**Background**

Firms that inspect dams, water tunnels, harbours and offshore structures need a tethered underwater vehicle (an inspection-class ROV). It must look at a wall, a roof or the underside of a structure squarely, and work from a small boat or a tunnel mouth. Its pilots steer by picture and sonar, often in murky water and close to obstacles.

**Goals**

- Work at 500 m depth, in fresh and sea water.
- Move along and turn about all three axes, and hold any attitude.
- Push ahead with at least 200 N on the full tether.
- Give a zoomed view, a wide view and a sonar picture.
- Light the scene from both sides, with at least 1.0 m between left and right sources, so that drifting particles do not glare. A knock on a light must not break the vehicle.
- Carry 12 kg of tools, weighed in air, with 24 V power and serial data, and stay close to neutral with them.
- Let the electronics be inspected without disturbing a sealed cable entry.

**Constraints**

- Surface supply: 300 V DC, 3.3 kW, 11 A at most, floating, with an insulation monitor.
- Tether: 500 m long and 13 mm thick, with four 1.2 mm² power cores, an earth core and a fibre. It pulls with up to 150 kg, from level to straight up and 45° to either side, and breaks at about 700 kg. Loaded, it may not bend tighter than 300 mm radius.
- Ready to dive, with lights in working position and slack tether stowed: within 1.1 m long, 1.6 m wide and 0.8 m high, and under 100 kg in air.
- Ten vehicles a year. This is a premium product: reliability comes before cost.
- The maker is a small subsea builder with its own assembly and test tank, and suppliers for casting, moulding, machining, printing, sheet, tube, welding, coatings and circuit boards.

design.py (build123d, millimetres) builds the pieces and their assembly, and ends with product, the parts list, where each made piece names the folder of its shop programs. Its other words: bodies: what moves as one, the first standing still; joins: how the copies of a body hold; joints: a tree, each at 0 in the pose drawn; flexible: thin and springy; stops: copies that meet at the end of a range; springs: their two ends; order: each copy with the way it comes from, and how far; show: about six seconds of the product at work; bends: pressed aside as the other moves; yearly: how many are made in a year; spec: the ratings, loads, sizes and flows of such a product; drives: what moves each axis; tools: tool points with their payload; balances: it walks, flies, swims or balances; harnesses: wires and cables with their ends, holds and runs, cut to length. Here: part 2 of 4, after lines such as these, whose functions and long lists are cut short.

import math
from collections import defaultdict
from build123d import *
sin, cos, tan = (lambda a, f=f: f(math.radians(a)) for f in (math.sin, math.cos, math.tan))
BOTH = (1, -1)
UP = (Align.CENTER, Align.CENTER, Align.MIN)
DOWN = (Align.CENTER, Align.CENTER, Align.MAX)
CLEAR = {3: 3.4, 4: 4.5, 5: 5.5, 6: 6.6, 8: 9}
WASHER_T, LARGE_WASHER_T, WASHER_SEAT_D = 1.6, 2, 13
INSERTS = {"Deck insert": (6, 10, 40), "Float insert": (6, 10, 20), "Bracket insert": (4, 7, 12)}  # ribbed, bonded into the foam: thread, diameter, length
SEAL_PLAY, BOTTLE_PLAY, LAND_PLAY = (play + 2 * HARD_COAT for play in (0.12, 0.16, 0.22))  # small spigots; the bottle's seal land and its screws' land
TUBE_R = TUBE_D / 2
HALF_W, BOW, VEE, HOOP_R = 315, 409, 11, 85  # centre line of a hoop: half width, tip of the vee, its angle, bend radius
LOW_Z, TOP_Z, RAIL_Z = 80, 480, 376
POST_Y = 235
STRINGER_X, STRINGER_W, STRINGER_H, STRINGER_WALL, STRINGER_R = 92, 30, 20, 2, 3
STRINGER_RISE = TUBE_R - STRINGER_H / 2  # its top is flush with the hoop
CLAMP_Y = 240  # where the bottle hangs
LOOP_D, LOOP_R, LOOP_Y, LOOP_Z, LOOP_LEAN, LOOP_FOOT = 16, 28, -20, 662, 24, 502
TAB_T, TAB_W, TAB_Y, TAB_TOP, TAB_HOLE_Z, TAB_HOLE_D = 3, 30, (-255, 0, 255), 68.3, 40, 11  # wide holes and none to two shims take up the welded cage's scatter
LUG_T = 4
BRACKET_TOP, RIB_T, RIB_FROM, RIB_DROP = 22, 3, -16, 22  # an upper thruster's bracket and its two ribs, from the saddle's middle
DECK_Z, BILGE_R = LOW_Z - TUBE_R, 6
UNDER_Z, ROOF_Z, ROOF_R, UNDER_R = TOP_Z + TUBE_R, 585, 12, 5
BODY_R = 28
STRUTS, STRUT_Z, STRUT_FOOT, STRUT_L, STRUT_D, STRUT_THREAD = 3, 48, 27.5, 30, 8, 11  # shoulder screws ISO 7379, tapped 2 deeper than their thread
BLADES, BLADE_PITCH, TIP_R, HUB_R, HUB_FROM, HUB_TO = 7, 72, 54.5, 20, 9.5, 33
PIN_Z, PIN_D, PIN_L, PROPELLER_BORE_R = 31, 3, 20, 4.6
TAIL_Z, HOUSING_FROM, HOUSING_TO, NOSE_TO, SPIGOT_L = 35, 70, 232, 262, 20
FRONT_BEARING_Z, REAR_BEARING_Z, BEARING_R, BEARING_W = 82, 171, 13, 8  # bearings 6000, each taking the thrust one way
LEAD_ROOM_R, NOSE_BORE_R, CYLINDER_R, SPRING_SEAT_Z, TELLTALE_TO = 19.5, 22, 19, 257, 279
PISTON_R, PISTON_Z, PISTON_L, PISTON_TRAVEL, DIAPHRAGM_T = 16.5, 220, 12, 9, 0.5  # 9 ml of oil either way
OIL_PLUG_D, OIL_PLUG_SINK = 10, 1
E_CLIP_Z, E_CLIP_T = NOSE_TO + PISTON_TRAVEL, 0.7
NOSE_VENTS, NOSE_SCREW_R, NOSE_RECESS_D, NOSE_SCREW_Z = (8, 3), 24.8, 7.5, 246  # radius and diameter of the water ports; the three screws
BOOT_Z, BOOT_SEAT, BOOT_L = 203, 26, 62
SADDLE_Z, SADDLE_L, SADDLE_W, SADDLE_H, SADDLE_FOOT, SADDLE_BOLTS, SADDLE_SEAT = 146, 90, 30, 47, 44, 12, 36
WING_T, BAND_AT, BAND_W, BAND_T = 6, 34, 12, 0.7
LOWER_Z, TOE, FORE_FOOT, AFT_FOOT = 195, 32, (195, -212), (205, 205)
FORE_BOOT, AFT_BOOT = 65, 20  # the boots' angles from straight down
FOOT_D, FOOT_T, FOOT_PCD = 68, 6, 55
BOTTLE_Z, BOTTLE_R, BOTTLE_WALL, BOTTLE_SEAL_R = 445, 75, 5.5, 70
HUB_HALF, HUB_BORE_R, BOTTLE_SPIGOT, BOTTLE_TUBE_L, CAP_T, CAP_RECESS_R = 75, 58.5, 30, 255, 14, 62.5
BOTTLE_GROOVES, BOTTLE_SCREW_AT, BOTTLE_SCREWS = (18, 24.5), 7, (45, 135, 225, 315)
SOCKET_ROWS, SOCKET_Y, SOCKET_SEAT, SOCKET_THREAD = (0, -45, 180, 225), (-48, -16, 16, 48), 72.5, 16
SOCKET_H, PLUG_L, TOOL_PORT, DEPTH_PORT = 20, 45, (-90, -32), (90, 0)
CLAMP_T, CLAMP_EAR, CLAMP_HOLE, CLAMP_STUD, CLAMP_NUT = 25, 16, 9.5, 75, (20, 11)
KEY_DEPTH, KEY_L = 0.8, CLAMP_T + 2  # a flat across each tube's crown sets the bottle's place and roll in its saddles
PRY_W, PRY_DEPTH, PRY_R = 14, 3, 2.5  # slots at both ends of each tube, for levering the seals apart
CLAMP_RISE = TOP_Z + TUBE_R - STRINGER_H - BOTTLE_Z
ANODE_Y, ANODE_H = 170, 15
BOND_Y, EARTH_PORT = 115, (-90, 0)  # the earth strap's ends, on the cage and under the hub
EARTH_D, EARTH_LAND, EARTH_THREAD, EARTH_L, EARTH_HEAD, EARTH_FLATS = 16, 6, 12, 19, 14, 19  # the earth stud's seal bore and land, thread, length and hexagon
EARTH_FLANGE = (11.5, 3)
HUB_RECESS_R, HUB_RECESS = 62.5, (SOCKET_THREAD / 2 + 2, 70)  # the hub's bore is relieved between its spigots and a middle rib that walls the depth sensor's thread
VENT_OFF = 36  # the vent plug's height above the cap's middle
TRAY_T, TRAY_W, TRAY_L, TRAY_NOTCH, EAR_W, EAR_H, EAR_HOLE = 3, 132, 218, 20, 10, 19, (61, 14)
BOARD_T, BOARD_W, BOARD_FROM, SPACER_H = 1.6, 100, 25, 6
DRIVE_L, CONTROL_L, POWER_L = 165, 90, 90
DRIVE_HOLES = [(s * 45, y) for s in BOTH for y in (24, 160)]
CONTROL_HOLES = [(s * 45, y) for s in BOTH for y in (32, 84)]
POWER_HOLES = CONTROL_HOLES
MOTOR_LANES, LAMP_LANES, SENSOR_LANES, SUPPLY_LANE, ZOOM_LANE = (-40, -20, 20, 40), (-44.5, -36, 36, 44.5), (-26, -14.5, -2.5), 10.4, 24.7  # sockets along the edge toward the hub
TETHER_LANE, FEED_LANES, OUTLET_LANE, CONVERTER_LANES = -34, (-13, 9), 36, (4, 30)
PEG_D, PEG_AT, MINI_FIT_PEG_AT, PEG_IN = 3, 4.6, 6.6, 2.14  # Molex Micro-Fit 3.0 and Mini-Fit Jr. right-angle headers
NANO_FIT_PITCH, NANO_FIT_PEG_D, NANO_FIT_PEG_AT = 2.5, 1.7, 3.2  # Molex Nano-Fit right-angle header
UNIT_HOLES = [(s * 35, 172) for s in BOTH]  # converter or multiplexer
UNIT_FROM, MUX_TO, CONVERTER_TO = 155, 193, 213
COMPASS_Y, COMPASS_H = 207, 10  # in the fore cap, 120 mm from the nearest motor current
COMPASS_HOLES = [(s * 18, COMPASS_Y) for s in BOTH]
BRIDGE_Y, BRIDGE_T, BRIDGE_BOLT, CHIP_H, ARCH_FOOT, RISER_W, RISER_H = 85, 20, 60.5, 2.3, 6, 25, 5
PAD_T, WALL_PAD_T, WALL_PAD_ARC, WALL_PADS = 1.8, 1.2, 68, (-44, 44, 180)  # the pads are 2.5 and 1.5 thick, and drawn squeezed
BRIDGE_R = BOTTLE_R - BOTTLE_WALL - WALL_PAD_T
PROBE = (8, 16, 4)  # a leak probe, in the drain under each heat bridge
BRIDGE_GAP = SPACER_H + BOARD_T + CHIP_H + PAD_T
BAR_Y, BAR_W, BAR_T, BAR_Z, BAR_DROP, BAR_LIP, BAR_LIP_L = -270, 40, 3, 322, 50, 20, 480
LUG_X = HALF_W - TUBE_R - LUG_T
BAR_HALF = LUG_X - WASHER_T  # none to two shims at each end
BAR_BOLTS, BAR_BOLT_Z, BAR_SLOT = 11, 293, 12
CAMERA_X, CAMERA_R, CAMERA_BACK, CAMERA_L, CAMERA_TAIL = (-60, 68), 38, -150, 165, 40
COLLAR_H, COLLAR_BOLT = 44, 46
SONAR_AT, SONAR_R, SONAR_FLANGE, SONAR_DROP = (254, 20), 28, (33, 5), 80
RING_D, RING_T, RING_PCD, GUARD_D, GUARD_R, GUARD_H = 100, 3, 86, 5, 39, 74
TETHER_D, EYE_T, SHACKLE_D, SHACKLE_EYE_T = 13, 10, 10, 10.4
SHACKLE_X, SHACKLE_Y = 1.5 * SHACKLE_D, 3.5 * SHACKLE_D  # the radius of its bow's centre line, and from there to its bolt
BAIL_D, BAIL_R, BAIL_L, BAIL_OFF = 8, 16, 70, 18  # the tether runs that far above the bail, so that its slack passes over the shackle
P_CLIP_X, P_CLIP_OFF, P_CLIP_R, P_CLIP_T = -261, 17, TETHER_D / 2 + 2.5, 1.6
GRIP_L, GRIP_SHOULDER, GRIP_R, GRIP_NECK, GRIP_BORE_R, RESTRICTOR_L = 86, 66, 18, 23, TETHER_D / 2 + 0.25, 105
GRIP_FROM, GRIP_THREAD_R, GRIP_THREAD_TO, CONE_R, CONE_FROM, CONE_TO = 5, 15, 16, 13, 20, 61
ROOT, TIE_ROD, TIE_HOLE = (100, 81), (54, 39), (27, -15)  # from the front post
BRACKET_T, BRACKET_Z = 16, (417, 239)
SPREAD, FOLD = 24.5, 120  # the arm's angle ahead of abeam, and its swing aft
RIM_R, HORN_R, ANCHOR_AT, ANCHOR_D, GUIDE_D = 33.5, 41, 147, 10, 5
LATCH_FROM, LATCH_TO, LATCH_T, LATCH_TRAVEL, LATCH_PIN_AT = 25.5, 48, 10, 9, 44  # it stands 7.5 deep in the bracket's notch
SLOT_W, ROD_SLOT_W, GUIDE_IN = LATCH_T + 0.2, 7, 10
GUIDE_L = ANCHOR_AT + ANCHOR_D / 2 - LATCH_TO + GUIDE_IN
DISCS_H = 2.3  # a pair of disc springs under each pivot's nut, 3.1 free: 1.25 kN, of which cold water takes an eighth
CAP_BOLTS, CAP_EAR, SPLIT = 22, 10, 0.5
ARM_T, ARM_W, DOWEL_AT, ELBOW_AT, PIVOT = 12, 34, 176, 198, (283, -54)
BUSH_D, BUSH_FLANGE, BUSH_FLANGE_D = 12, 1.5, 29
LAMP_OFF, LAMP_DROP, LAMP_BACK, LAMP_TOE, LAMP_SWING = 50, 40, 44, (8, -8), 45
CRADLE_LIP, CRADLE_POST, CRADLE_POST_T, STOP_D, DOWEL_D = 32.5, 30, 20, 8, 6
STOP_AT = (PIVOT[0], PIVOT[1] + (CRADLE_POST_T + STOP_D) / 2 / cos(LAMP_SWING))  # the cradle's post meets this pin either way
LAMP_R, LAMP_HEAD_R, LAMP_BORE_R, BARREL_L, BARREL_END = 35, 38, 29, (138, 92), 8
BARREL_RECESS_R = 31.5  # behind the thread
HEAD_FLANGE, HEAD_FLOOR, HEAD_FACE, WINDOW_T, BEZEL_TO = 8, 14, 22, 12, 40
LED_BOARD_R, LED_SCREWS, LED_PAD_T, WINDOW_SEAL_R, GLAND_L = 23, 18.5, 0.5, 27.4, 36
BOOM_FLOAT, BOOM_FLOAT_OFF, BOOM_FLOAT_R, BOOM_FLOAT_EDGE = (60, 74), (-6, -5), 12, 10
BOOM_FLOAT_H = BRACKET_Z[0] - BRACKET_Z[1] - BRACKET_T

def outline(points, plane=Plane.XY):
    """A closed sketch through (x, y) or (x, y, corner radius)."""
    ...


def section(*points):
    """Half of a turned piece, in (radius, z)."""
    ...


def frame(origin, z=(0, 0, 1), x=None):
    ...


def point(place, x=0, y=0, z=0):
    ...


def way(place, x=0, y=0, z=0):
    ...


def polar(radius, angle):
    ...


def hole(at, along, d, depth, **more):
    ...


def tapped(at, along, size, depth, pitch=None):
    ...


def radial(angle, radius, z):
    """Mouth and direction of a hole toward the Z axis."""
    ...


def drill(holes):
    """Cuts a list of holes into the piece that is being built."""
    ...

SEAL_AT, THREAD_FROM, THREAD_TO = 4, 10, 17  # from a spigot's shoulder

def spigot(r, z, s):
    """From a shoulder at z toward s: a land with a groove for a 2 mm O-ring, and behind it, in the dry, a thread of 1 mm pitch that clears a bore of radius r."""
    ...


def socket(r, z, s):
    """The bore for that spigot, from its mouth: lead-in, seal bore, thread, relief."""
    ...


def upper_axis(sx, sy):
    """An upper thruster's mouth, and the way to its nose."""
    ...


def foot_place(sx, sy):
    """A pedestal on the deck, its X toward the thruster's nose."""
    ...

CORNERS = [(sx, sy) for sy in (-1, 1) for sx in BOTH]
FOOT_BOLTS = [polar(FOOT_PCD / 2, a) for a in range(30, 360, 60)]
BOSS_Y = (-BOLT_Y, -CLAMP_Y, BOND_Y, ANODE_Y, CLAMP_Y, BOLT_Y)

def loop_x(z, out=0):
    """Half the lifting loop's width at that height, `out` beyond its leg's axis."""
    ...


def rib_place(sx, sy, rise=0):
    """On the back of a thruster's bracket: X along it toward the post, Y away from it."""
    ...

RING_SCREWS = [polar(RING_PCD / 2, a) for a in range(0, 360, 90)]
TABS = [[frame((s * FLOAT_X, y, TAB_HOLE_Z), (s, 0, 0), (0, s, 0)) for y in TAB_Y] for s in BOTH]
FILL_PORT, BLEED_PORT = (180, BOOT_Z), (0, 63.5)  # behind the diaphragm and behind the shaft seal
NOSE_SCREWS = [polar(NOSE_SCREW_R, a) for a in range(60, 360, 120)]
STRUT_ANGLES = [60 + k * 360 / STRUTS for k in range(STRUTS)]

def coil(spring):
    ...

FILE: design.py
def make_strut():
    """Drawn down with 4.5 kN, its shoulder stays shut up to 7 N m; the duct's thrust bends it with 0.9."""
    r, tip, neck = STRUT_D / 2, -STRUT_L - STRUT_THREAD, -STRUT_L - 2.6
    with BuildPart() as screw:
        revolve(section((0, tip), (3, tip), (3, neck), (2.3, neck), (2.3, -STRUT_L), (r, -STRUT_L), (r, 0), (6.5, 0), (6.5, 5), (6, 5.5), (0, 5.5)), Axis.Z)
        key_socket(4, 5.5)
    return screw.part


def band_clip(r):
    """A worm-drive clip round a body of radius r and the wing of its saddle, which lies toward -Y."""
    x, y = SADDLE_W / 2, r + WING_T
    leave = math.degrees(math.atan2(-y, x) + math.acos(r / math.hypot(x, y)))
    tx, ty = polar(r, leave)
    with BuildSketch() as inside:
        with BuildLine():
            Polyline((-tx, ty), (-x, -y), (x, -y), (tx, ty))
            ThreePointArc((tx, ty), (0, r), (-tx, ty))
        make_face()
    with BuildPart() as clip:
        with BuildSketch():
            offset(inside.sketch, BAND_T)
            add(inside.sketch, mode=Mode.SUBTRACT)
        extrude(amount=BAND_W / 2, both=True)
        with Locations(Rot(0, 0, leave) * Pos(r + 4.3, -11)):
            Box(8, 14, BAND_W - 1)
            Cylinder(3.5, 16, align=UP, rotation=(-90, 0, 0))
    return clip.part


# ---------------------------------------------------------------- electronics bottle

SCREW_LAND_R = BOTTLE_SEAL_R + 0.7 - LAND_PLAY / 2


def bottle_spigot(z):
    """From a shoulder at z upward: a land for the radial screws, then two grooves for 3 mm O-rings."""
    r, root = BOTTLE_SEAL_R - BOTTLE_PLAY / 2, BOTTLE_SEAL_R - 2.45
    grooves = [p for g in BOTTLE_GROOVES for p in ((r, g - 2), (root, g - 2), (root, g + 2), (r, g + 2))]
    return [(a, z + b) for a, b in [(BOTTLE_R, -0.5), (BOTTLE_R - 0.5, 0), (SCREW_LAND_R, 0), (SCREW_LAND_R, 11.3), (r, 12), *grooves, (r, BOTTLE_SPIGOT - 1), (r - 1, BOTTLE_SPIGOT)]]


HUB_END = HUB_HALF + BOTTLE_SPIGOT
HUB_PORTS = [(a, -y) for a in SOCKET_ROWS for y in SOCKET_Y] + [(a, -y) for a, y in (TOOL_PORT, DEPTH_PORT)]
HUB_PORT_HOLES = [h for a, z in HUB_PORTS for h in (hole(*radial(a, BOTTLE_R, z), 25, BOTTLE_R - SOCKET_SEAT, angle=180), tapped(*radial(a, SOCKET_SEAT, z), SOCKET_THREAD, 21, pitch=1.5))]
EARTH_MOUTH = radial(EARTH_PORT[0], SOCKET_SEAT, EARTH_PORT[1])
HUB_PORT_HOLES += [hole(*radial(EARTH_PORT[0], BOTTLE_R, EARTH_PORT[1]), 25, BOTTLE_R - SOCKET_SEAT, angle=180), tapped(*EARTH_MOUTH, EARTH_THREAD, 18, pitch=1)]
EARTH_BORE = hole(*EARTH_MOUTH, EARTH_D, EARTH_LAND + 0.5, angle=180, countersink=EARTH_D + 1.6)
HUB_HOLES = [*[tapped(*radial(a, SCREW_LAND_R, s * (HUB_HALF + BOTTLE_SCREW_AT)), 4, 7) for a in BOTTLE_SCREWS for s in BOTH],
             *[tapped((sx * EAR_HOLE[0], EAR_HOLE[1], s * HUB_END), (0, 0, -s), 4, 9) for sx, s in CORNERS]]


def hub_section():
    near, far = HUB_RECESS
    half = bottle_spigot(HUB_HALF) + [(HUB_BORE_R + 0.5, HUB_END), (HUB_BORE_R, HUB_END - 0.5), (HUB_BORE_R, far), (HUB_RECESS_R, far), (HUB_RECESS_R, near), (HUB_BORE_R, near)]
    return section(*half, *[(r, -z) for r, z in half[::-1]])


def make_bottle_hub():
    with BuildPart() as hub:
        revolve(hub_section(), Axis.Z)
        drill(HUB_PORT_HOLES + HUB_HOLES + [EARTH_BORE])
    return hub.part


EARTH_SEAL_Z = -3.5
EARTH_STUD_HOLES = [tapped((0, 0, EARTH_HEAD), (0, 0, -1), 8, 11.5), tapped((0, 0, -EARTH_L), (0, 0, 1), 4, 8)]


def earth_stud_section():
    r, root, t, relief = (EARTH_D - SEAL_PLAY) / 2, EARTH_D / 2 - 1.2, EARTH_THREAD / 2, -EARTH_LAND - 2
    return section((0, -EARTH_L), (t - 0.7, -EARTH_L), (t, 0.7 - EARTH_L), (t, relief), (t - 0.8, relief), (t - 0.8, -EARTH_LAND), (r - 0.4, -EARTH_LAND), (r, 0.4 - EARTH_LAND),
                   (r, EARTH_SEAL_Z - 1), (root, EARTH_SEAL_Z - 1), (root, EARTH_SEAL_Z + 1), (r, EARTH_SEAL_Z + 1), (r, 0), (EARTH_FLANGE[0], 0), (EARTH_FLANGE[0], EARTH_HEAD), (0, EARTH_HEAD))


def make_earth_stud():
    """Solid metal from the earth lead inside to the strap outside. Its O-ring keeps the sea from its thread, which lies bare in the hub"""
    with BuildPart() as stud:
        revolve(earth_stud_section(), Axis.Z)
        with BuildSketch(Plane.XY.offset(EARTH_FLANGE[1])):
            Circle(EARTH_D)
            RegularPolygon(EARTH_FLATS / 2, 6, major_radius=False, mode=Mode.SUBTRACT)
        extrude(amount=EARTH_HEAD, mode=Mode.SUBTRACT)
        drill(EARTH_STUD_HOLES)
    return stud.part


def make_bottle_tube():
    r = BOTTLE_SEAL_R
    end = [(BOTTLE_R, 0.5), (BOTTLE_R - 0.5, 0), (r + 1.2, 0), (r + 0.7, 0.5), (r + 0.7, 12), (r, 14), (r, BOTTLE_SPIGOT + 1), (BOTTLE_R - BOTTLE_WALL, BOTTLE_SPIGOT + 2)]
    with BuildPart() as tube:
        revolve(section(*end, *[(a, BOTTLE_TUBE_L - z) for a, z in end[::-1]]), Axis.Z)
        drill(BOTTLE_TUBE_HOLES)
        with Locations((0, BOTTLE_R, CLAMP_Y - HUB_HALF)):
            Box(BOTTLE_R, 2 * KEY_DEPTH, KEY_L, mode=Mode.SUBTRACT)
        with BuildSketch(Plane.XZ), Locations((0, 0), (0, BOTTLE_TUBE_L)):
            RectangleRounded(PRY_W, 2 * PRY_DEPTH, PRY_R)
        extrude(amount=BOTTLE_R + 1, both=True, mode=Mode.SUBTRACT)
    return tube.part


BOTTLE_TUBE_HOLES = [hole(*radial(a, BOTTLE_R, z), CLEAR[4], BOTTLE_WALL + 1) for a in BOTTLE_SCREWS for z in (BOTTLE_SCREW_AT, BOTTLE_TUBE_L - BOTTLE_SCREW_AT)]
CAP_HOLES = [tapped(*radial(a, SCREW_LAND_R, BOTTLE_SCREW_AT), 4, 7) for a in BOTTLE_SCREWS]
CAP_HOLES += [tapped((0, -VENT_OFF, -CAP_T), (0, 0, 1), 12, CAP_T + 4, pitch=1)]


def cap_section():
    return section((0, -CAP_T), (BOTTLE_R, -CAP_T, 3), *bottle_spigot(0), (CAP_RECESS_R + 2, BOTTLE_SPIGOT), (CAP_RECESS_R, BOTTLE_SPIGOT - 2), (CAP_RECESS_R, 16), (52, 2, 6), (0, 2))


def make_bottle_cap():
    with BuildPart() as cap:
        revolve(cap_section(), Axis.Z)
        drill(CAP_HOLES)
    return cap.part


def clamp_holes(spacing, height, d):
    return [hole((s * spacing, height, 0), (0, -1, 0), d, height + 1) for s in BOTH]


def bottle_clamp(ear, band):
    with BuildPart() as clamp:
        with BuildSketch() as sketch:
            Circle(BOTTLE_R + band)
            RectangleRounded(2 * STRINGER_X + STRINGER_W, 2 * ear, 3)
            fillet([v for v in sketch.vertices() if abs(abs(v.Y) - ear) < 0.01 and abs(v.X) < STRINGER_X], 4.5)
            Circle(BOTTLE_R, mode=Mode.SUBTRACT)
            split(bisect_by=Plane.XZ.offset(-SPLIT), keep=Keep.BOTTOM)
        extrude(amount=CLAMP_T / 2, both=True)
        drill(clamp_holes(STRINGER_X, ear, CLAMP_HOLE))
    return clamp.part


SADDLE_NUT_HOLES = [hole((s * STRINGER_X, SPLIT, 0), (0, 1, 0), *CLAMP_NUT, angle=180) for s in BOTH]


def make_bottle_saddle():
    with BuildPart() as saddle:
        add(bottle_clamp(CLAMP_RISE, 6))
        with Locations((0, BOTTLE_R)):
            Box(BOTTLE_R / 2, 2 * KEY_DEPTH, CLAMP_T)
        fillet([e for e in saddle.edges().filter_by(Axis.Z) if abs(e.center().Y - BOTTLE_R + KEY_DEPTH) < 0.01], 8)
        drill(SADDLE_NUT_HOLES)
    return saddle.part


def make_bottle_band():
    return bottle_clamp(CLAMP_EAR, 7)


def make_bulkhead_socket():
    with BuildPart() as part:
        revolve(section((0, -16), (SOCKET_THREAD / 2, -16), (SOCKET_THREAD / 2, 0), (11.5, 0), (11.5, 3), (7.75, 3), (7.75, SOCKET_H), (0, SOCKET_H)), Axis.Z)
        with BuildSketch(Plane.XY.offset(3)):
            RegularPolygon(10, 6, major_radius=False)
        extrude(amount=6)
    return part.part


def make_cable_plug():
    with BuildPart() as plug:
        revolve(section((0, 0), (7.75, 0), (7.75, -10), (11, -10), (11, 16), (9, 18), (9, 28), (7.5, PLUG_L), (0, PLUG_L)), Axis.Z)
    return plug.part


def port_fitting(thread, length, across, height, key=6):
    """A sealed screw-in fitting: a plug or a pressure sensor."""
    with BuildPart() as part:
        revolve(section((0, -length), (thread / 2, -length), (thread / 2, 0), (across / 2, 0), (across / 2, height - 1), (across / 2 - 1, height), (0, height)), Axis.Z)
        key_socket(key, height)
    return part.part


EAR_HOLES = [hole((s * EAR_HOLE[0], 0, EAR_HOLE[1]), (0, 1, 0), CLEAR[4], TRAY_T + 1) for s in BOTH]
TRAY_HOLES = [tapped((x, y, 0), (0, 0, -1), 3, TRAY_T + 1) for x, y in sorted({(x, y + BOARD_FROM) for x, y in DRIVE_HOLES + CONTROL_HOLES}) + UNIT_HOLES + COMPASS_HOLES]


def tray_plate(start):
    """The tray's flat part, with two tongues that run back to `start` and become its ears."""
    x, tongue = TRAY_W / 2, MUX_TO + 1
    half = [(x - EAR_W, TRAY_NOTCH, 3), (x - EAR_W, start), (x, start), (x, tongue), (36, tongue, 3), (36, TRAY_L, 3)]
    with BuildSketch() as plate:
        add(outline(half + [(-p[0], *p[1:]) for p in half[::-1]]))
        with Locations(*[(s * BRIDGE_BOLT, BRIDGE_Y) for s in BOTH]):
            Circle(CLEAR[4] / 2, mode=Mode.SUBTRACT)
    return plate.sketch


def make_board_tray():
    t = TRAY_T
    with BuildPart() as tray:
        extrude(tray_plate(3 * t), t, dir=(0, 0, -1))
        for x in (TRAY_W / 2 - EAR_W, -TRAY_W / 2):
            extrude(outline([(3 * t, -t), (3 * t, 0), (t, 0, t), (t, EAR_H), (0, EAR_H), (0, -t, 2 * t)], Plane.YZ.offset(x)), EAR_W, dir=(1, 0, 0))
        drill(TRAY_HOLES + EAR_HOLES)
    return tray.part


BRIDGE_HOLES = [tapped((s * BRIDGE_BOLT, -TRAY_T, 0), (0, -1, 0), 4, 9) for s in BOTH]


def bridge_window():
    with BuildSketch() as window:
        Circle(BRIDGE_R - 12)
        split(bisect_by=Plane.XZ.offset(TRAY_T + BRIDGE_GAP + 10))
        fillet(window.vertices(), 5)
    return window.sketch


def make_heat_bridge():
    """Presses the power transistors and their board onto the riser, and leads the tray's heat into the bottle's wall"""
    with BuildPart() as bridge:
        with BuildSketch():
            Circle(BRIDGE_R)
            split(bisect_by=Plane.XZ.offset(TRAY_T))
            with Locations((0, -TRAY_T)):
                RectangleRounded(BOARD_W + 4, 2 * BRIDGE_GAP, 3.5, mode=Mode.SUBTRACT)
            with Locations((0, -BRIDGE_R)):
                RectangleRounded(2 * PROBE[0], 2 * PROBE[2], 3.5, mode=Mode.SUBTRACT)
            add(bridge_window(), mode=Mode.SUBTRACT)
        extrude(amount=BRIDGE_T / 2, both=True)
        drill(BRIDGE_HOLES)
    return bridge.part


ARCH_HOLES = clamp_holes(BRIDGE_BOLT, ARCH_FOOT, CLEAR[4])


def make_bridge_arch():
    """Closes the heat bridge to a ring, so that the bored tube squeezes the wall pads against each other"""
    inner, outer = BOARD_W / 2 + 1, BOARD_W / 2 + 4.5
    with BuildSketch() as room:
        Circle(BRIDGE_R - 7)
        Rectangle(2 * inner, 2 * BRIDGE_R, mode=Mode.INTERSECT)
        fillet(room.vertices(), 8)
    with BuildPart() as arch:
        with BuildSketch():
            Circle(BRIDGE_R)
            add(room.sketch, mode=Mode.SUBTRACT)
            split(bisect_by=Plane.XZ, keep=Keep.BOTTOM)
            with Locations(*[(s * (outer + 30), ARCH_FOOT + 30) for s in BOTH]):
                RectangleRounded(60, 60, 2.6, mode=Mode.SUBTRACT)
        extrude(amount=BRIDGE_T / 2, both=True)
        drill(ARCH_HOLES)
    return arch.part


def make_heat_riser():
    """Takes the heat from the vias under the transistors' tabs to the tray"""
    with BuildPart() as riser:
        Box(BOARD_W, RISER_W, RISER_H)
    return riser.part


def make_wall_pad():
    with BuildPart() as pad:
        with BuildSketch(Plane.XZ.rotated((0, 0, -90 - WALL_PAD_ARC / 2))), Locations((BRIDGE_R + WALL_PAD_T / 2, 0)):
            Rectangle(WALL_PAD_T, BRIDGE_T)
        revolve(axis=Axis.Z, revolution_arc=WALL_PAD_ARC)
    return pad.part


def slab(x, y, z):
    with BuildPart() as part:
        Box(x, y, z, align=UP)
    return part.part


def pegs(lanes, columns=1, y=PEG_AT):
    """Where Micro-Fit sockets are pegged to a board: one peg, or two from four columns of pins on."""
    return [(x + s * (1.5 * (columns - 1) - PEG_IN), y) for x in lanes for s in (BOTH if columns > 3 else (0,))]


def bare_board(length, holes, peg_holes):
    with BuildPart() as board:
        Box(BOARD_W, length, BOARD_T, align=(Align.CENTER, Align.MIN, Align.MIN))
        with Locations(*holes):
            Hole(1.6)
        with Locations(*peg_holes):
            Hole(PEG_D / 2)
    return board.part


def make_drive_board():
    return bare_board(DRIVE_L, DRIVE_HOLES, pegs(MOTOR_LANES, 4) + pegs([0], 5))


def make_control_board():
    with BuildPart() as board:
        add(bare_board(CONTROL_L, CONTROL_HOLES, pegs([*LAMP_LANES, *SENSOR_LANES, SUPPLY_LANE])))
        with Locations(*[(ZOOM_LANE + s * NANO_FIT_PITCH, NANO_FIT_PEG_AT) for s in BOTH]):
            Hole(NANO_FIT_PEG_D / 2)
    return board.part


def make_power_board():
    return bare_board(POWER_L, POWER_HOLES, [(TETHER_LANE, MINI_FIT_PEG_AT), *pegs(FEED_LANES, 5), *pegs([OUTLET_LANE]), *pegs(CONVERTER_LANES, 2, POWER_L - PEG_AT)])


def tray_unit(end, height):
    """A cased module with two feet, in the tray's coordinates."""
    with BuildPart() as unit:
        with Locations((0, (UNIT_FROM + end) / 2)):
            Box(61, end - UNIT_FROM, height, align=UP)
        with Locations((0, UNIT_HOLES[0][1])):
            Box(78, 14, 3, align=UP)
        with Locations(*UNIT_HOLES):
            Hole(CLEAR[3] / 2)
    return unit.part


def make_compass():
    with BuildPart() as unit:
        with Locations((0, COMPASS_Y)):
            Box(26, 20, COMPASS_H, align=UP)
            Box(44, 10, 3, align=UP)
        with Locations(*COMPASS_HOLES):
            Hole(CLEAR[3] / 2)
    return unit.part


def make_anode():
    with BuildPart() as anode:
        revolve(section((4.25, 0), (15, 0), (14, ANODE_H, 4), (4.25, ANODE_H)), Axis.Z)
    return anode.part


# ---------------------------------------------------------------- cameras, sonar, tether

BAR_HOLES = [(P_CLIP_X, 0), *[(x + s * COLLAR_BOLT, 0) for x in CAMERA_X for s in BOTH]]
BAR_END_HOLES = [hole((sx * BAR_HALF, 0, BAR_BOLT_Z - BAR_Z + s * BAR_BOLTS), (-sx, 0, 0), CLEAR[6], BAR_T + 1) for sx, s in CORNERS]


def make_camera_bar():
    t, x = BAR_T, BAR_HALF
    half = [(x - t, 0, t), (x - t, -BAR_DROP), (x, -BAR_DROP), (x, t, 2 * t)]
    with BuildPart() as bar:
        extrude(outline(half + [(-p[0], *p[1:]) for p in half[::-1]], Plane.XZ), BAR_W / 2, both=True)
        y = -BAR_W / 2 - 3 * t  # the stiffening lip along the front
        extrude(outline([(-BAR_W / 2, 0), (-BAR_W / 2, t), (y + t, t, t), (y + t, BAR_LIP), (y, BAR_LIP), (y, 0, 2 * t)], Plane.YZ), BAR_LIP_L / 2, both=True)
        with Locations(*BAR_HOLES):
            Hole(CLEAR[6] / 2)
        drill(BAR_END_HOLES)
    return bar.part


CAMERA_SADDLE_HOLES = [tapped((s * COLLAR_BOLT, y, 0), (0, way_in, 0), 6, 17) for s in BOTH for y, way_in in ((SPLIT, 1), (COLLAR_H, -1))]


def camera_collar(holes):
    x = COLLAR_BOLT + 9
    with BuildPart() as clamp:
        extrude(outline([(-x, SPLIT), (x, SPLIT), (x, COLLAR_H, 3), (-x, COLLAR_H, 3)]), CLAMP_T / 2, both=True)
        Hole(CAMERA_R)
        drill(holes)
    return clamp.part


def make_camera_saddle():
    return camera_collar(CAMERA_SADDLE_HOLES)


def make_camera_clamp():
    return camera_collar(clamp_holes(COLLAR_BOLT, COLLAR_H, CLEAR[6]))


def camera(front_r, front_l):
    with BuildPart() as body:
        revolve(section((0, -CAMERA_TAIL), (5, -CAMERA_TAIL), (9, -18), (9, 0), (CAMERA_R, 0, 4), (CAMERA_R, CAMERA_L - front_l), (front_r, CAMERA_L - front_l, 2), (front_r, CAMERA_L, 2),
                        (front_r - 8, CAMERA_L), (front_r - 8, CAMERA_L - 8), (14, CAMERA_L - 8), (12, CAMERA_L - 12), (0, CAMERA_L - 12)), Axis.Z)
    return body.part


def make_flat_port():
    with BuildPart() as port:
        Cylinder(34, 6, align=UP)
    return port.part


def make_dome_port():
    with BuildPart() as dome:
        revolve(section((42, 0), (42, 48, 41.9), (0, 48), (0, 43), (37, 43, 36.9), (37, 0)), Axis.Z)
    return dome.part


def make_sonar_base():
    r, t = SONAR_FLANGE
    with BuildPart() as base:
        revolve(section((0, -SONAR_DROP), (5, -SONAR_DROP), (8, -45), (SONAR_R, -45, 2), (SONAR_R, -t), (r, -t), (r, 0), (SONAR_R, 0), (SONAR_R, 18), (0, 18)), Axis.Z)
    return base.part


def make_sonar_head():
    with BuildPart() as head:
        revolve(section((0, 18), (SONAR_R, 18), (SONAR_R, 56, 12), (0, 56)), Axis.Z)
    return head.part


def make_guard_ring():
    with BuildPart() as plate:
        with BuildSketch():
            Circle(RING_D / 2)
            Circle(SONAR_R + 0.5, mode=Mode.SUBTRACT)
            with Locations(*RING_SCREWS):
                Circle(CLEAR[4] / 2, mode=Mode.SUBTRACT)
            with PolarLocations(GUARD_R, 4, 45):
                Circle(GUARD_D / 2 + 0.15, mode=Mode.SUBTRACT)
        extrude(amount=RING_T)
    return plate.part


GUARD_BEND = 33


def guard_path(height):
    return [(GUARD_R, 0), (GUARD_R, height), (-GUARD_R, height), (-GUARD_R, 0)]


def guard_bow(height):
    with BuildPart() as bow:
        with BuildLine():
            FilletPolyline(*guard_path(height), radius=GUARD_BEND)
        with BuildSketch(Plane.XZ), Locations((GUARD_R, 0)):
            Circle(GUARD_D / 2)
        sweep()
    return bow.part


def make_guard_bow_inner():
    return guard_bow(GUARD_H - GUARD_D)


def make_guard_bow_outer():
    return guard_bow(GUARD_H)


def make_tether_grip():
    """A potting socket: its cone narrows toward the pull, where an M20 x 1.5 thread carries the bend restrictor."""
    r, t, z, relief = GRIP_BORE_R, GRIP_THREAD_R, GRIP_THREAD_TO, GRIP_SHOULDER + 3.5
    with BuildPart() as grip:
        revolve(section((t + 0.4, GRIP_FROM), (GRIP_R, GRIP_FROM, 0.5), (GRIP_R, 45, 20), (15, GRIP_SHOULDER, 0.5), (8.8, GRIP_SHOULDER), (8.8, relief), (10, relief),
                        (10, GRIP_L - 1), (9, GRIP_L), (r, GRIP_L, 1.5), (r, CONE_TO), (CONE_R, CONE_FROM),
                        (t - 0.5, z + 2.5), (t + 0.2, z + 2.5), (t + 0.2, z), (t, z), (t, GRIP_FROM + 0.4)), Axis.Z)
    return grip.part

def make_potting_cone():
    """The jacket is taken off here, and the aramid braid splayed in resin; the cores run on in their sheath"""
    with BuildPart() as cone:
        revolve(section((TETHER_D / 2, CONE_FROM), (CONE_R, CONE_FROM), (GRIP_BORE_R, CONE_TO), (TETHER_D / 2, CONE_TO)), Axis.Z)
    return cone.part


def make_grip_neck():
    """Closes the socket. Its M20 x 1.5 end carries the eye under a nut."""
    r, t, z = GRIP_BORE_R, GRIP_THREAD_R, GRIP_THREAD_TO
    with BuildPart() as neck:
        revolve(section((r, -GRIP_NECK, 1.5), (9, -GRIP_NECK), (10, 1 - GRIP_NECK), (10, -3.5), (8.8, -3.5), (8.8, 0), (GRIP_R, 0, 1), (GRIP_R, GRIP_FROM, 0.5),
                        (t - 0.8, GRIP_FROM), (t - 0.8, GRIP_FROM + 2.5), (t, GRIP_FROM + 2.5), (t, z - 0.7), (t - 0.7, z), (r, z)), Axis.Z)
    return neck.part


EYE_HOLES = [hole((s * BAIL_R, -BAIL_OFF, EYE_T), (0, 0, -1), BAIL_D + 0.4, EYE_T + 1) for s in BOTH]


def eye_blank():
    x, y = BAIL_R + 13, -BAIL_OFF - 11
    with BuildSketch() as blank:
        add(outline([(x, y, 10), (16, 19, 17), (-16, 19, 17), (-x, y, 10)]))
        Circle(10.2, mode=Mode.SUBTRACT)
    return blank.sketch


def make_tether_eye():
    with BuildPart() as eye:
        extrude(eye_blank(), EYE_T)
        drill(EYE_HOLES)
    return eye.part


def make_tether_bail():
    """Its legs pass through the eye and are welded on both faces"""
    y = BAIL_L - BAIL_R
    with BuildPart() as bail:
        with BuildLine():
            Line((BAIL_R, 0), (BAIL_R, y))
            ThreePointArc((BAIL_R, y), (0, BAIL_L), (-BAIL_R, y))
            Line((-BAIL_R, y), (-BAIL_R, 0))
        with BuildSketch(Plane.XZ), Locations((BAIL_R, 0)):
            Circle(BAIL_D / 2)
        sweep()
    return bail.part


def make_shackle():
    """Inside it is two diameters wide and four long."""
    d, x, y = SHACKLE_D, SHACKLE_X, SHACKLE_Y
    with BuildPart() as shackle:
        with BuildLine():
            Line((x, 6), (x, y))
            ThreePointArc((x, y), (0, y + x), (-x, y))
            Line((-x, y), (-x, 6))
        with BuildSketch(Plane.XZ.offset(-6)), Locations((x, 0)):
            Circle(d / 2)
        sweep()
        with GridLocations(2 * x, 0, 2, 1):
            Cylinder(d + 0.5, SHACKLE_EYE_T, rotation=(0, 90, 0))
        Cylinder(d / 2 + 0.1, 5 * d, rotation=(0, 90, 0), mode=Mode.SUBTRACT)
    return shackle.part


def make_p_clip():
    with BuildPart() as clip:
        with BuildSketch(Plane.XZ):
            with Locations((7, 0)):
                Rectangle(P_CLIP_OFF + 7, P_CLIP_T, align=Align.MAX)
            with Locations((-P_CLIP_OFF, -P_CLIP_R)):
                Circle(P_CLIP_R)
                Circle(TETHER_D / 2, mode=Mode.SUBTRACT)
        extrude(amount=7.5, both=True)
        Hole(CLEAR[6] / 2)
    return clip.part


def make_bend_restrictor():
    """On the loaded side. The fitting follows the pull within 6 degrees, which this spreads over a radius of more than 300."""
    r = GRIP_BORE_R
    with BuildPart() as sleeve:
        revolve(section((10, 0), (15, 0), (15, 26), (9, RESTRICTOR_L), (r, RESTRICTOR_L), (r, 22), (10, 22)), Axis.Z)
    return sleeve.part


# ---------------------------------------------------------------- lamp arms

ROOT_BRACKET_HOLES = [tapped((SPLIT, s * CAP_BOLTS, 0), (1, 0, 0), 6, 16) for s in BOTH]


def make_root_bracket():
    """Clamps on a front post, and slips there before a blow harms the latch. For the spread and for the folded arm its rim has a square notch beside a stop horn."""
    spread, folded = (Pos(*ROOT) * Rot(0, 0, a - SPREAD) for a in (0, FOLD))

    def on(notch, y):
        return tuple(point(notch, HORN_R, y))[:2]
    with BuildPart() as bracket:
        with BuildSketch():
            add(outline([(SPLIT, -30), (26, -30, 8), (66, 14, 20), (92, 46, 10), (*on(spread, -19), 3), on(spread, -4), ROOT,
                         on(folded, 4), (*on(folded, 19), 3), (62, 104, 10), (20, 104, 10), (20, 30, 6), (SPLIT, 30)]))
            with Locations(ROOT):
                Circle(RIM_R)
            with Locations(*[notch * Pos(LATCH_FROM + 9.5, 0) for notch in (spread, folded)]):
                SlotCenterToCenter(20, SLOT_W, mode=Mode.SUBTRACT)
            with Locations(ROOT, TIE_ROD, TIE_HOLE):
                Circle(4.1, mode=Mode.SUBTRACT)
            Circle(TUBE_R, mode=Mode.SUBTRACT)
        extrude(amount=BRACKET_T / 2, both=True)
        drill(ROOT_BRACKET_HOLES)
    return bracket.part


POST_CAP_HOLES = [hole((-CAP_EAR, s * CAP_BOLTS, 0), (1, 0, 0), CLEAR[6], CAP_EAR) for s in BOTH]


def make_post_cap():
    half = [(-SPLIT, 30), (-CAP_EAR, 30, 2), (-CAP_EAR, 14, 4.5), (-18, 7, 8)]
    with BuildPart() as cap:
        extrude(outline(half + [(p[0], -p[1], *p[2:]) for p in half[::-1]]), BRACKET_T / 2, both=True)
        Hole(TUBE_R)
        drill(POST_CAP_HOLES)
    return cap.part


def make_lamp_arm():
    w = ARM_W / 2
    with BuildPart() as arm:
        with BuildSketch():
            add(outline([(-24, -27, 22), (70, -w, 60), (ELBOW_AT + w, -w, 12), (ELBOW_AT + w, w, 12), (70, w, 60), (-24, 27, 22)]))
            with Locations((LATCH_FROM, 0)):
                RectangleRounded(ROD_SLOT_W, SLOT_W + 8, 3.2, align=(Align.MIN, Align.CENTER), mode=Mode.SUBTRACT)
                SlotOverall(ANCHOR_AT + SLOT_W / 2 - LATCH_FROM, SLOT_W, align=(Align.MIN, Align.CENTER), mode=Mode.SUBTRACT)
            with Locations((LATCH_TO, 0)):  # the rod's end stops the drawn latch
                SlotOverall(GUIDE_L - GUIDE_IN + LATCH_TRAVEL + 1.1, ROD_SLOT_W, align=(Align.MIN, Align.CENTER), mode=Mode.SUBTRACT)
            for x, d in ((0, BUSH_D), (DOWEL_AT, DOWEL_D + 0.02), (ELBOW_AT, CLEAR[8])):
                with Locations((x, 0)):
                    Circle(d / 2, mode=Mode.SUBTRACT)
        extrude(amount=ARM_T / 2, both=True)
    return arm.part


def make_arm_hook():
    (x, y), w = PIVOT, ARM_W / 2
    with BuildPart() as hook:
        with BuildSketch():
            add(outline([(DOWEL_AT - 12, -w, 8), (x - w, -w, 7), (x - w, y - w, 16), (x + w, y - w, 16), (x + w, w + 8, 30), (ELBOW_AT + 30, w + 8, 60), (DOWEL_AT - 12, w, 8)]))
            for at, d in ((PIVOT, BUSH_D), (STOP_AT, STOP_D), ((DOWEL_AT, 0), DOWEL_D), ((ELBOW_AT, 0), 8)):
                with Locations(at):
                    Circle(d / 2, mode=Mode.SUBTRACT)
        extrude(amount=ARM_T / 2, both=True)
    return hook.part


def make_pivot_bush():
    """Its flange is the joint's friction washer."""
    r = BUSH_D / 2 + 0.02
    with BuildPart() as bush:
        revolve(section((4.05, -5.5), (r - 0.4, -5.5), (r, -4.7), (r, 0), (BUSH_FLANGE_D / 2, 0), (BUSH_FLANGE_D / 2, BUSH_FLANGE), (4.05, BUSH_FLANGE)), Axis.Z)
    return bush.part


ANCHOR_HOLES = [hole(*radial(0, ANCHOR_D / 2, 0), GUIDE_D + 0.2, ANCHOR_D + 1)]
ANCHOR_THREAD = (-19, -8.5)
LATCH_PINS = [(LATCH_PIN_AT, s * (ARM_T + PIN_D + 0.3) / 2) for s in BOTH]
LATCH_HOLES = [hole((LATCH_TO, 0, 0), (-1, 0, 0), GUIDE_D - 0.2, GUIDE_IN + 1, ream=GUIDE_D - 0.03),
               *[hole((*p, LATCH_T / 2), (0, 0, -1), PIN_D - 0.2, LATCH_T + 2, ream=PIN_D - 0.02) for p in LATCH_PINS]]


def make_arm_latch():
    """Slides in the arm's slot between two cross pins; Y is up. Its square tooth locks the arm until a thumb draws its tab back"""
    with BuildPart() as latch:
        extrude(outline([(LATCH_FROM, -20, 1), (37, -20, 1), (37, -12, 4.5), (LATCH_TO, -12, 1), (LATCH_TO, 12, 1), (31, 12, 4.5), (31, 19, 2), (LATCH_FROM, 19, 2)]), LATCH_T / 2, both=True)
        drill(LATCH_HOLES)
    return latch.part


def anchor_section():
    (tip, end), r, z = ANCHOR_THREAD, ANCHOR_D / 2, ARM_T / 2
    return section((0, tip), (3.1, tip), (4, tip + 0.9), (4, end), (3.1, end), (3.1, end + 3), (r, end + 3), (r, z), (8, z), (8, z + 2.5), (7.5, z + 3), (0, z + 3))


def make_spring_anchor():
    with BuildPart() as anchor:
        revolve(anchor_section(), Axis.Z)
        drill(ANCHOR_HOLES)
    return anchor.part


DETENT_SPRING = dict(wire=1.1, outer=8.5, active_coils=36, free_length=112, fitted_length=ANCHOR_AT - ANCHOR_D / 2 - LATCH_TO)  # 16 N shut, 24 N drawn


def make_detent_spring():
    return coil(DETENT_SPRING)


def make_guide_rod():
    with BuildPart() as rod:
        Cylinder(GUIDE_D / 2, GUIDE_L, align=UP)
    return rod.part


CRADLE_HOLES = [hole((0, LAMP_DROP, -LAMP_OFF), (0, -1, 0), 8.2, LAMP_DROP + SADDLE_W / 2 + 1)]


def make_lamp_cradle():
    """The lamp lies along X, the pivot along Y."""
    with BuildPart() as cradle:
        with Locations((0, 0, -CRADLE_LIP)):
            Box(SADDLE_L - 6, SADDLE_W, LAMP_R + WING_T - CRADLE_LIP, align=DOWN)
        with Locations((0, (LAMP_DROP - SADDLE_W / 2) / 2, -LAMP_OFF)):
            Box(CRADLE_POST_T, LAMP_DROP + SADDLE_W / 2, CRADLE_POST)
        fillet([cradle.edges().filter_by(Axis.Z).sort_by_distance((s * CRADLE_POST_T / 2, SADDLE_W / 2, 2 - LAMP_R - WING_T))[0] for s in BOTH], 6.5)
        Cylinder(LAMP_R, SADDLE_L, rotation=(0, -90, 0), mode=Mode.SUBTRACT)
        drill(CRADLE_HOLES)
    return cradle.part


def make_arm_float():
    with BuildPart() as block:
        with BuildSketch():
            with Locations(BOOM_FLOAT_OFF):
                RectangleRounded(*BOOM_FLOAT, BOOM_FLOAT_R)
            Circle(CLEAR[8] / 2, mode=Mode.SUBTRACT)
        extrude(amount=BOOM_FLOAT_H / 2, both=True)
        fillet([edge for face in block.faces().filter_by(Axis.Z) for edge in face.outer_wire().edges()], BOOM_FLOAT_EDGE)
    return block.part


def lamp_barrel(length):
    front = [(LAMP_R, BARREL_L[1] - 3), (LAMP_HEAD_R, BARREL_L[1]), (LAMP_HEAD_R, length - 0.5), (LAMP_HEAD_R - 0.5, length)] if length > BARREL_L[1] else [(LAMP_R, length - 0.5), (LAMP_R - 0.5, length)]
    near, far = length - SPIGOT_L - 3, BARREL_END + 4
    recess = [(LAMP_BORE_R, near), (BARREL_RECESS_R, near), (BARREL_RECESS_R, far), (LAMP_BORE_R, far)]
    with BuildPart() as barrel:
        revolve(section((6, 0), (LAMP_R, 0, 3), *front, *socket(LAMP_BORE_R, length, -1), *recess, (LAMP_BORE_R, BARREL_END, 3), (6, BARREL_END)), Axis.Z)
    return barrel.part


def make_lamp_barrel_long():
    return lamp_barrel(BARREL_L[0])


def make_lamp_barrel_short():
    return lamp_barrel(BARREL_L[1])


LAMP_HEAD_HOLES = [tapped((s * LED_SCREWS, 0, HEAD_FLOOR), (0, 0, -1), 3, 8) for s in BOTH]


def head_section():
    r, land = LAMP_R, HEAD_FLANGE + 2.5
    return section((5, HEAD_FLOOR), (LED_BOARD_R + 1, HEAD_FLOOR), (LED_BOARD_R + 1, HEAD_FACE), (r - 0.7, HEAD_FACE), (r, HEAD_FACE - 0.7), (r, land), (r - 0.8, land), (r - 0.8, HEAD_FLANGE),
                   (LAMP_HEAD_R, HEAD_FLANGE), (LAMP_HEAD_R, 0), *spigot(LAMP_BORE_R, 0, -1), (23, -SPIGOT_L), (23, 0), (5, 0))


def make_lamp_head():
    with BuildPart() as head:
        revolve(head_section(), Axis.Z)
        with BuildSketch(Plane.XY.offset(HEAD_FACE)):  # the window's O-ring
            Circle(WINDOW_SEAL_R + 1.4)
            Circle(WINDOW_SEAL_R - 1.4, mode=Mode.SUBTRACT)
        extrude(amount=-1.5, mode=Mode.SUBTRACT)
        drill(LAMP_HEAD_HOLES)
    return head.part


def make_lamp_window():
    with BuildPart() as window:
        Cylinder(LAMP_R - 1.2, WINDOW_T, align=UP)
        chamfer(window.edges().filter_by(GeomType.CIRCLE), 0.6)
    return window.part


def make_lamp_bezel():
    r, lip = LAMP_R, HEAD_FACE + WINDOW_T
    with BuildPart() as bezel:
        revolve(section((r + 0.4, HEAD_FLANGE), (LAMP_HEAD_R - 0.5, HEAD_FLANGE), (LAMP_HEAD_R, HEAD_FLANGE + 0.5), (LAMP_HEAD_R, BEZEL_TO, 2), (29, BEZEL_TO), (25, lip + 1), (25, lip), (r - 1, lip),
                        (r - 1, HEAD_FACE + 2), (r + 0.2, HEAD_FACE + 2), (r + 0.2, HEAD_FACE - 0.5), (r, HEAD_FACE - 0.5), (r, HEAD_FLANGE + 0.4)), Axis.Z)
    return bezel.part


def make_led_board():
    with BuildPart() as board:
        Cylinder(LED_BOARD_R, BOARD_T, align=UP)
        with GridLocations(2 * LED_SCREWS, 0, 2, 1):
            Hole(1.6)
    return board.part


def make_led_pad():
    """Insulates the board's copper from the lamp's head, and carries its heat"""
    with BuildPart() as pad:
        Cylinder(LED_BOARD_R + 0.5, LED_PAD_T, align=UP)
        Hole(4.5)
        with GridLocations(2 * LED_SCREWS, 0, 2, 1):
            Hole(1.6)
    return pad.part


# ---------------------------------------------------------------- standard parts

def key_socket(across, top):
    extrude(outline([polar(across / 2 / cos(30), a) for a in range(0, 360, 60)], Plane.XY.offset(top)), across * 0.6, dir=(0, 0, -1), mode=Mode.SUBTRACT)


def shank(d, length):
    return [(0, -length), (d / 2 - 0.12 * d, -length), (d / 2, 0.12 * d - length), (d / 2, 0)]


def cap_screw(d, length):
    r, key = {3: (2.75, 2.5), 4: (3.5, 3), 6: (5, 5), 8: (6.5, 6), 10: (8, 8)}[d]
    with BuildPart() as screw:
        revolve(section(*shank(d, length), (r, 0), (r, 0.9 * d), (r - 0.1 * d, d), (0, d)), Axis.Z)
        key_socket(key, d)
    return screw.part


def button_screw(length):
    with BuildPart() as screw:
        revolve(section(*shank(4, length), (3.8, 0), (3.8, 0.4), (3, 1.5), (1.7, 2.2), (0, 2.2)), Axis.Z)
        key_socket(2.5, 2.2)
    return screw.part


def wood_screw(d, length):
    with BuildPart() as screw:
        revolve(section((0, -length), (0.2, -length), (d / 2, 1.2 * d - length), (d / 2, -d / 2), (d, 0), (0, 0)), Axis.Z)
        key_socket(0.6 * d, 0)
    return screw.part


def countersunk_screw(length):
    with BuildPart() as screw:
        revolve(section(*shank(6, length)[:-1], (3, -3.72), (6.72, 0), (0, 0)), Axis.Z)
        key_socket(4, 0)
    return screw.part


def disc_springs():
    """Two in series, rim to rim, as fitted."""
    h = DISCS_H
    with BuildPart() as pair:
        revolve(section((4.1, 0), (5.5, 0), (10, h / 2 - 1), (10, h / 2 + 1), (5.5, h), (4.1, h), (4.1, h - 1), (9, h / 2), (4.1, 1)), Axis.Z)
    return pair.part


def pan_screw():
    with BuildPart() as screw:
        revolve(section((0, -25), (0.4, -25), (2.1, -21.6), (2.1, 0), (4, 0), (4, 3.4, 1.6), (0, 3.4)), Axis.Z)
        key_socket(3, 3.4)
    return screw.part


def lock_nut(d):
    across, hexagon, height = {6: (10, 5.2, 7), 8: (13, 6.8, 9.2), 10: (16, 8.4, 11.4)}[d]
    with BuildPart() as nut:
        with BuildSketch():
            RegularPolygon(across / 2, 6, major_radius=False)
        extrude(amount=hexagon)
        with Locations((0, 0, hexagon)):
            Cone(0.47 * across, 0.4 * across, height - hexagon, align=UP)
        Hole(d / 2)
    return nut.part


def thin_nut(d, across):
    with BuildPart() as nut:
        with BuildSketch():
            RegularPolygon(across / 2, 6, major_radius=False)
        extrude(amount=d / 2)
        Hole(d / 2)
    return nut.part


def dowel(d, length, align=UP):
    with BuildPart() as pin:
        Cylinder(d / 2, length, align=align)
        chamfer(pin.edges().filter_by(GeomType.CIRCLE), 0.1 * d)
    return pin.part


def grooved_pin(d):
    """The ridges on its first half bite into a hole of the nominal size."""
    r, length = d / 2, 2 * ARM_T
    with BuildPart() as pin:
        revolve(section((0, 0), (r - 0.6, 0), (r + 0.03, 1), (r + 0.03, ARM_T - 1), (r, ARM_T), (r, length - 0.6), (r - 0.6, length), (0, length)), Axis.Z)
    return pin.part


def e_clip():
    with BuildPart() as clip:
        with BuildSketch():
            Circle(5.5)
            Circle(2.5, mode=Mode.SUBTRACT)
            Rectangle(6, 4.1, align=(Align.MIN, Align.CENTER), mode=Mode.SUBTRACT)
        extrude(amount=E_CLIP_T)
    return clip.part


def o_ring(bore, cord):
    with BuildPart() as seal:
        Torus((bore + cord) / 2, cord / 2)
    return seal.part


# ---------------------------------------------------------------- where the pieces go, and in which order

X, Y, Z = Vector(1, 0, 0), Vector(0, 1, 0), Vector(0, 0, 1)
PLACES, BODIES = defaultdict(list), defaultdict(list, frame=[])
JOINS, JOINTS, STOPS, SPRINGS, BENDS, DRIVES = [], [], [], [], [], []
THRUSTERS, ARMS, PORTS = {}, {}, {}


def put(piece, place, body=None):
    """Places a copy, and gives its name."""
    PLACES[piece].append(place)
    copy = f"{piece}-{len(PLACES[piece])}"
    if body:
        BODIES[body].append(copy)
    return copy


def fit(steps, copies, side=None, travel=60, then=None):
    """Adds a step of the order; `then` is a second move on the way out."""
    step = {"put": [copies] if isinstance(copies, str) else copies}
    if side is not None:
        step.update({"from": list(side), "travel": travel} if then is None else {"path": [side * travel, then]})
    steps.append(step)
    return copies


def fasten(steps, piece, places, body=None, travel=50, then=None):
    """Screws, nuts or washers that go in side by side along their own axes."""
    places = places if isinstance(places, list) else [places]
    return fit(steps, [put(piece, at, body) for at in places], way(places[0], z=1), travel, then)


def screw_on_washers(steps, screw, places, travel=50):
    fasten(steps, "Washer M6", places, travel=travel)
    fasten(steps, screw, [at * Pos(0, 0, WASHER_T) for at in places], travel=travel)


def group(steps, name, inner):
    steps.append({"group": name, "steps": inner})
    return "@" + name


def join(how, copy, *others):
    JOINS.extend([copy, other, how] for other in others)


def build_cage():
    """All joins are TIG welds."""
    steps, roof, eye = [], [], []
    top = [fit(roof, put("Hoop half", Pos(0, 0, TOP_Z)))]
    stringers = []
    for sx in BOTH:
        at, beam = frame((sx * STRINGER_X, 0, TOP_Z + STRINGER_RISE), Z, X * sx), []
        stringers.append(fit(beam, put("Stringer", at)))
        join("weld", stringers[-1], *fit(beam, [put("Stringer boss", at * Pos(0, y, -STRINGER_H / 2)) for y in BOSS_Y], Z))
        fit(roof, group(roof, f"stringer {len(stringers)}", beam), Y, 450)
    top.append(fit(roof, put("Hoop half", Pos(0, 0, TOP_Z) * Rot(0, 0, 180)), Y, 450))
    loop = fit(eye, put("Lifting loop", Pos(0, LOOP_Y) * Rot(90, 0, 0)))
    for sx, stringer in zip(BOTH, stringers):
        out = Vector(sx * cos(LOOP_LEAN), 0, sin(LOOP_LEAN))
        join("weld", fit(eye, put("Loop gusset", frame((sx * loop_x(UNDER_Z, LOOP_D / 2), LOOP_Y, UNDER_Z), out, Y * sx)), out), loop, stringer)
    fit(roof, group(roof, "lifting loop", eye), Z)
    low = [fit(steps, put("Hoop half", Pos(0, 0, LOW_Z))), fit(steps, put("Hoop half", Pos(0, 0, LOW_Z) * Rot(0, 0, 180)), Y)]
    join("weld", *top)
    join("weld", *low)
    posts = {}
    for sx, stringer in zip(BOTH, stringers):
        side = []
        posts.update({(sx, sy): put("Post", frame((sx * HALF_W, sy * POST_Y, (LOW_Z + TOP_Z) / 2), Y, Z)) for sy in (-1, 1)})
        fit(side, posts[sx, -1])
        join("weld", fit(side, put("Side rail", frame((sx * HALF_W, 0, RAIL_Z), Z, Y)), Y), posts[sx, -1], fit(side, posts[sx, 1], Y))
        fit(steps, group(steps, f"{'port' if sx > 0 else 'starboard'} side", side), Z)
        join("weld", stringer, *top)
    fit(steps, group(steps, "upper hoop", roof), Z)
    for sx, sy in CORNERS:
        join("weld", posts[sx, sy], top[sy > 0], low[sy > 0])
        mouth, along = upper_axis(sx, sy)
        back = Vector(sx, -sy).normalized()
        at = frame(mouth + along * SADDLE_Z + back * (SADDLE_H + LUG_T * (sx != sy)), back * sx * sy, (sx, sy, 0))
        bracket = fit(steps, put("Thruster bracket", at), -back, 80)
        join("weld", bracket, posts[sx, sy])
        join("weld", fit(steps, put("Post rib", rib_place(sx, sy, -RIB_DROP)), -way(at, x=1), 40), bracket, posts[sx, sy])
        join("weld", fit(steps, put("Hoop rib", rib_place(sx, sy, BRACKET_TOP - RIB_T / 2)), Z), bracket, top[sy > 0])
    for sx, tabs in zip(BOTH, TABS):
        join("weld", fit(steps, put("Bar lug", frame((sx * (LUG_X + LUG_T / 2) - LUG_T / 2, BAR_Y, BAR_BOLT_Z), X, Y)), -Y, 200), posts[sx, -1])
        for y, at in zip(TAB_Y, tabs):
            join("weld", fit(steps, put("Float tab", at * Pos(0, 0, WASHER_T)), -Z), low[y > 0])
    return steps


def build_thruster(name, at, hand):
    """Last of all it is pumped empty by one port and filled with oil by the other, until the piston stands at mid-stroke; the oil is no piece"""
    steps, rotor, tail, nose = [], [], [], []
    ahead, spins, slides = way(at, z=1), f"{name} propeller", f"{name} compensator"
    housing = fit(steps, put("Thruster housing", at))
    carrier = fit(steps, put("Bearing carrier", at * Pos(0, 0, REAR_BEARING_Z)), -ahead, 130)
    stator = fit(steps, put("Motor stator", at), -ahead, 130)
    join("glue", housing, carrier, stator)
    boot, = fasten(steps, "Thruster boot", at * Pos(BOOT_SEAT, 0, BOOT_Z) * Rot(0, 90, 0))
    shaft = fit(rotor, put("Thruster shaft", at, spins))
    magnets = fit(rotor, put("Motor rotor", at, spins), ahead, 100)
    join("glue", magnets, shaft)
    outer = {}
    for z, side in ((FRONT_BEARING_Z, -ahead), (REAR_BEARING_Z, ahead)):
        inner, outer[z] = fit(rotor, [put("Bearing inner ring", at * Pos(0, 0, z), spins), put("Bearing outer ring", at * Pos(0, 0, z))], side, 100)
        join("press", inner, shaft)
    fit(steps, group(steps, f"{name} rotor", rotor), -ahead, 130)
    cone = fit(tail, put("Thruster tail", at))
    join("press", cone, fit(tail, put("Shaft seal", at * Pos(0, 0, TAIL_Z + 0.3)), -ahead))
    fit(tail, put("Tail O-ring", at * Pos(0, 0, HOUSING_FROM + SEAL_AT)), ahead)
    fit(steps, group(steps, f"{name} tail", tail), -ahead, 110)
    join("press", fit(steps, put("Drive pin", at * Pos(0, 0, PIN_Z) * Rot(0, 90, 0) * Pos(0, 0, -PIN_L / 2), spins), way(at, x=-1)), shaft)
    fit(steps, put(f"Propeller {hand}", at, spins), -ahead)
    fasten(steps, "Washer M6", at * Pos(0, 0, HUB_FROM) * Rot(180, 0, 0), spins)
    fasten(steps, "Lock nut M6", at * Pos(0, 0, HUB_FROM - WASHER_T) * Rot(180, 0, 0), spins)
    fit(steps, put("Duct", at), -ahead, 80)
    for a in STRUT_ANGLES:
        fasten(steps, "Duct strut", at * Rot(0, 0, a) * Pos(STRUT_FOOT + STRUT_L, 0, STRUT_Z) * Rot(0, 90, 0), travel=60)
    dome = fit(nose, put("Thruster nose", at))
    spring = fit(nose, put("Compensator spring", at * Pos(0, 0, PISTON_Z + PISTON_L)), -ahead)
    piston = fit(nose, put("Compensator piston", at, slides), -ahead, 80)
    clip = fit(nose, put("E-clip", at * Pos(0, 0, E_CLIP_Z), slides), way(at, x=-1))
    BENDS.append([fit(steps, put("Diaphragm", at), ahead), piston])
    fit(steps, group(steps, f"{name} nose", nose), ahead)
    fasten(steps, "Screw M3x20", [at * Pos(*p, NOSE_SCREW_Z) for p in NOSE_SCREWS])
    for a, z in (FILL_PORT, BLEED_PORT):
        fasten(steps, "Oil plug", at * Rot(0, 0, a) * Pos(BODY_R - OIL_PLUG_SINK, 0, z) * Rot(0, 90, 0))
    STOPS.extend({"joint": slides, "at": s * PISTON_TRAVEL, "between": [copy, dome]} for s, copy in zip(BOTH, (piston, clip)))
    JOINTS.append({"name": spins, "type": "hinge", "on": "frame", "moves": spins, "at": point(at, z=FRONT_BEARING_Z + BEARING_W / 2), "axis": ahead})
    JOINTS.append({"name": slides, "type": "slide", "on": "frame", "moves": slides, "at": point(at, z=PISTON_Z), "axis": ahead, "range": [-PISTON_TRAVEL, PISTON_TRAVEL], "holds_by": "load"})
    SPRINGS.append({"copy": spring, "from": [slides, point(at, z=PISTON_Z + PISTON_L)], "to": ["frame", point(at, z=SPRING_SEAT_Z)]})
    DRIVES.append({"joint": spins, "by": [stator, magnets], "rated": 1.5, "peak": 2.2, "speed": 4200 * 6})  # direct drive: 750 W in, 660 W at 4,200 rpm
    return steps, dict(name=name, at=at, boot=boot, stator=stator, hand=hand)


def strap(steps, saddle_at, piece, held, body=None):
    """Two worm-drive clips round a body and its saddle."""
    clips = [put(piece, saddle_at(frame((s * BAND_AT, 0, 0), X, Y)), body) for s in BOTH]
    steps.append({"put": clips, "in_place": "opened"})
    for clip in clips:
        join("clamp", clip, *held)


def mount_thruster(steps, level, sx, sy):
    name = f"{level} {'aft' if sy > 0 else 'fore'} {'port' if sx > 0 else 'starboard'}"
    if level == "lower":
        foot = foot_place(sx, sy)
        saddle_at, lean = foot * Pos(0, 0, LOWER_Z - DECK_Z), AFT_BOOT if sy > 0 else FORE_BOOT
        boot = way(foot, 0, sx * sin(lean), -cos(lean))
        fit(steps, put("Pedestal", foot), Z, 50)
        fasten(steps, "Screw M6x20", [foot * Pos(*p, FOOT_T) for p in FOOT_BOLTS], travel=100)
        path = [Z * 45, Y * 500] if sy > 0 else [Z * 45, X * -sx * 45, Y * -500]
    else:
        mouth, along = upper_axis(sx, sy)
        saddle_at = frame(mouth + along * SADDLE_Z, (-sx, sy, 0), along)
        boot = Vector(-along.X, -along.Y, along.Z)
        path = [along * -145, way(saddle_at, z=5), boot * -28, along * -250]  # through its duct in the float, nose first
    saddle = fit(steps, put("Thruster saddle", saddle_at), way(saddle_at, z=1), 40)
    screw_on_washers(steps, "Screw M6x25", [saddle_at * Pos(s * SADDLE_BOLTS, 0, -SADDLE_SEAT) for s in BOTH], travel=40)
    if level == "upper":
        fasten(steps, "Lock nut M6", [saddle_at * Pos(s * SADDLE_BOLTS, 0, -SADDLE_H - LUG_T) * Rot(180, 0, 0) for s in BOTH], travel=15, then=Vector(-sx, -sy) * 45)
    inner, THRUSTERS[level, sx, sy] = build_thruster(name, frame(point(saddle_at, -SADDLE_Z), way(saddle_at, 1), boot), "right" if sx == sy else "left")
    later = []
    later.append({"put": [group(later, f"{name} thruster", inner)], "path": path})
    strap(later, lambda at: saddle_at * at, "Thruster clip", (saddle, f"Thruster housing-{len(THRUSTERS)}"))
    return later


def bond_inserts(steps, body, inserts):
    for piece, at in inserts:
        join("glue", fit(steps, put(piece, at * Pos(0, 0, -INSERTS[piece][2])), way(at, z=1)), body)
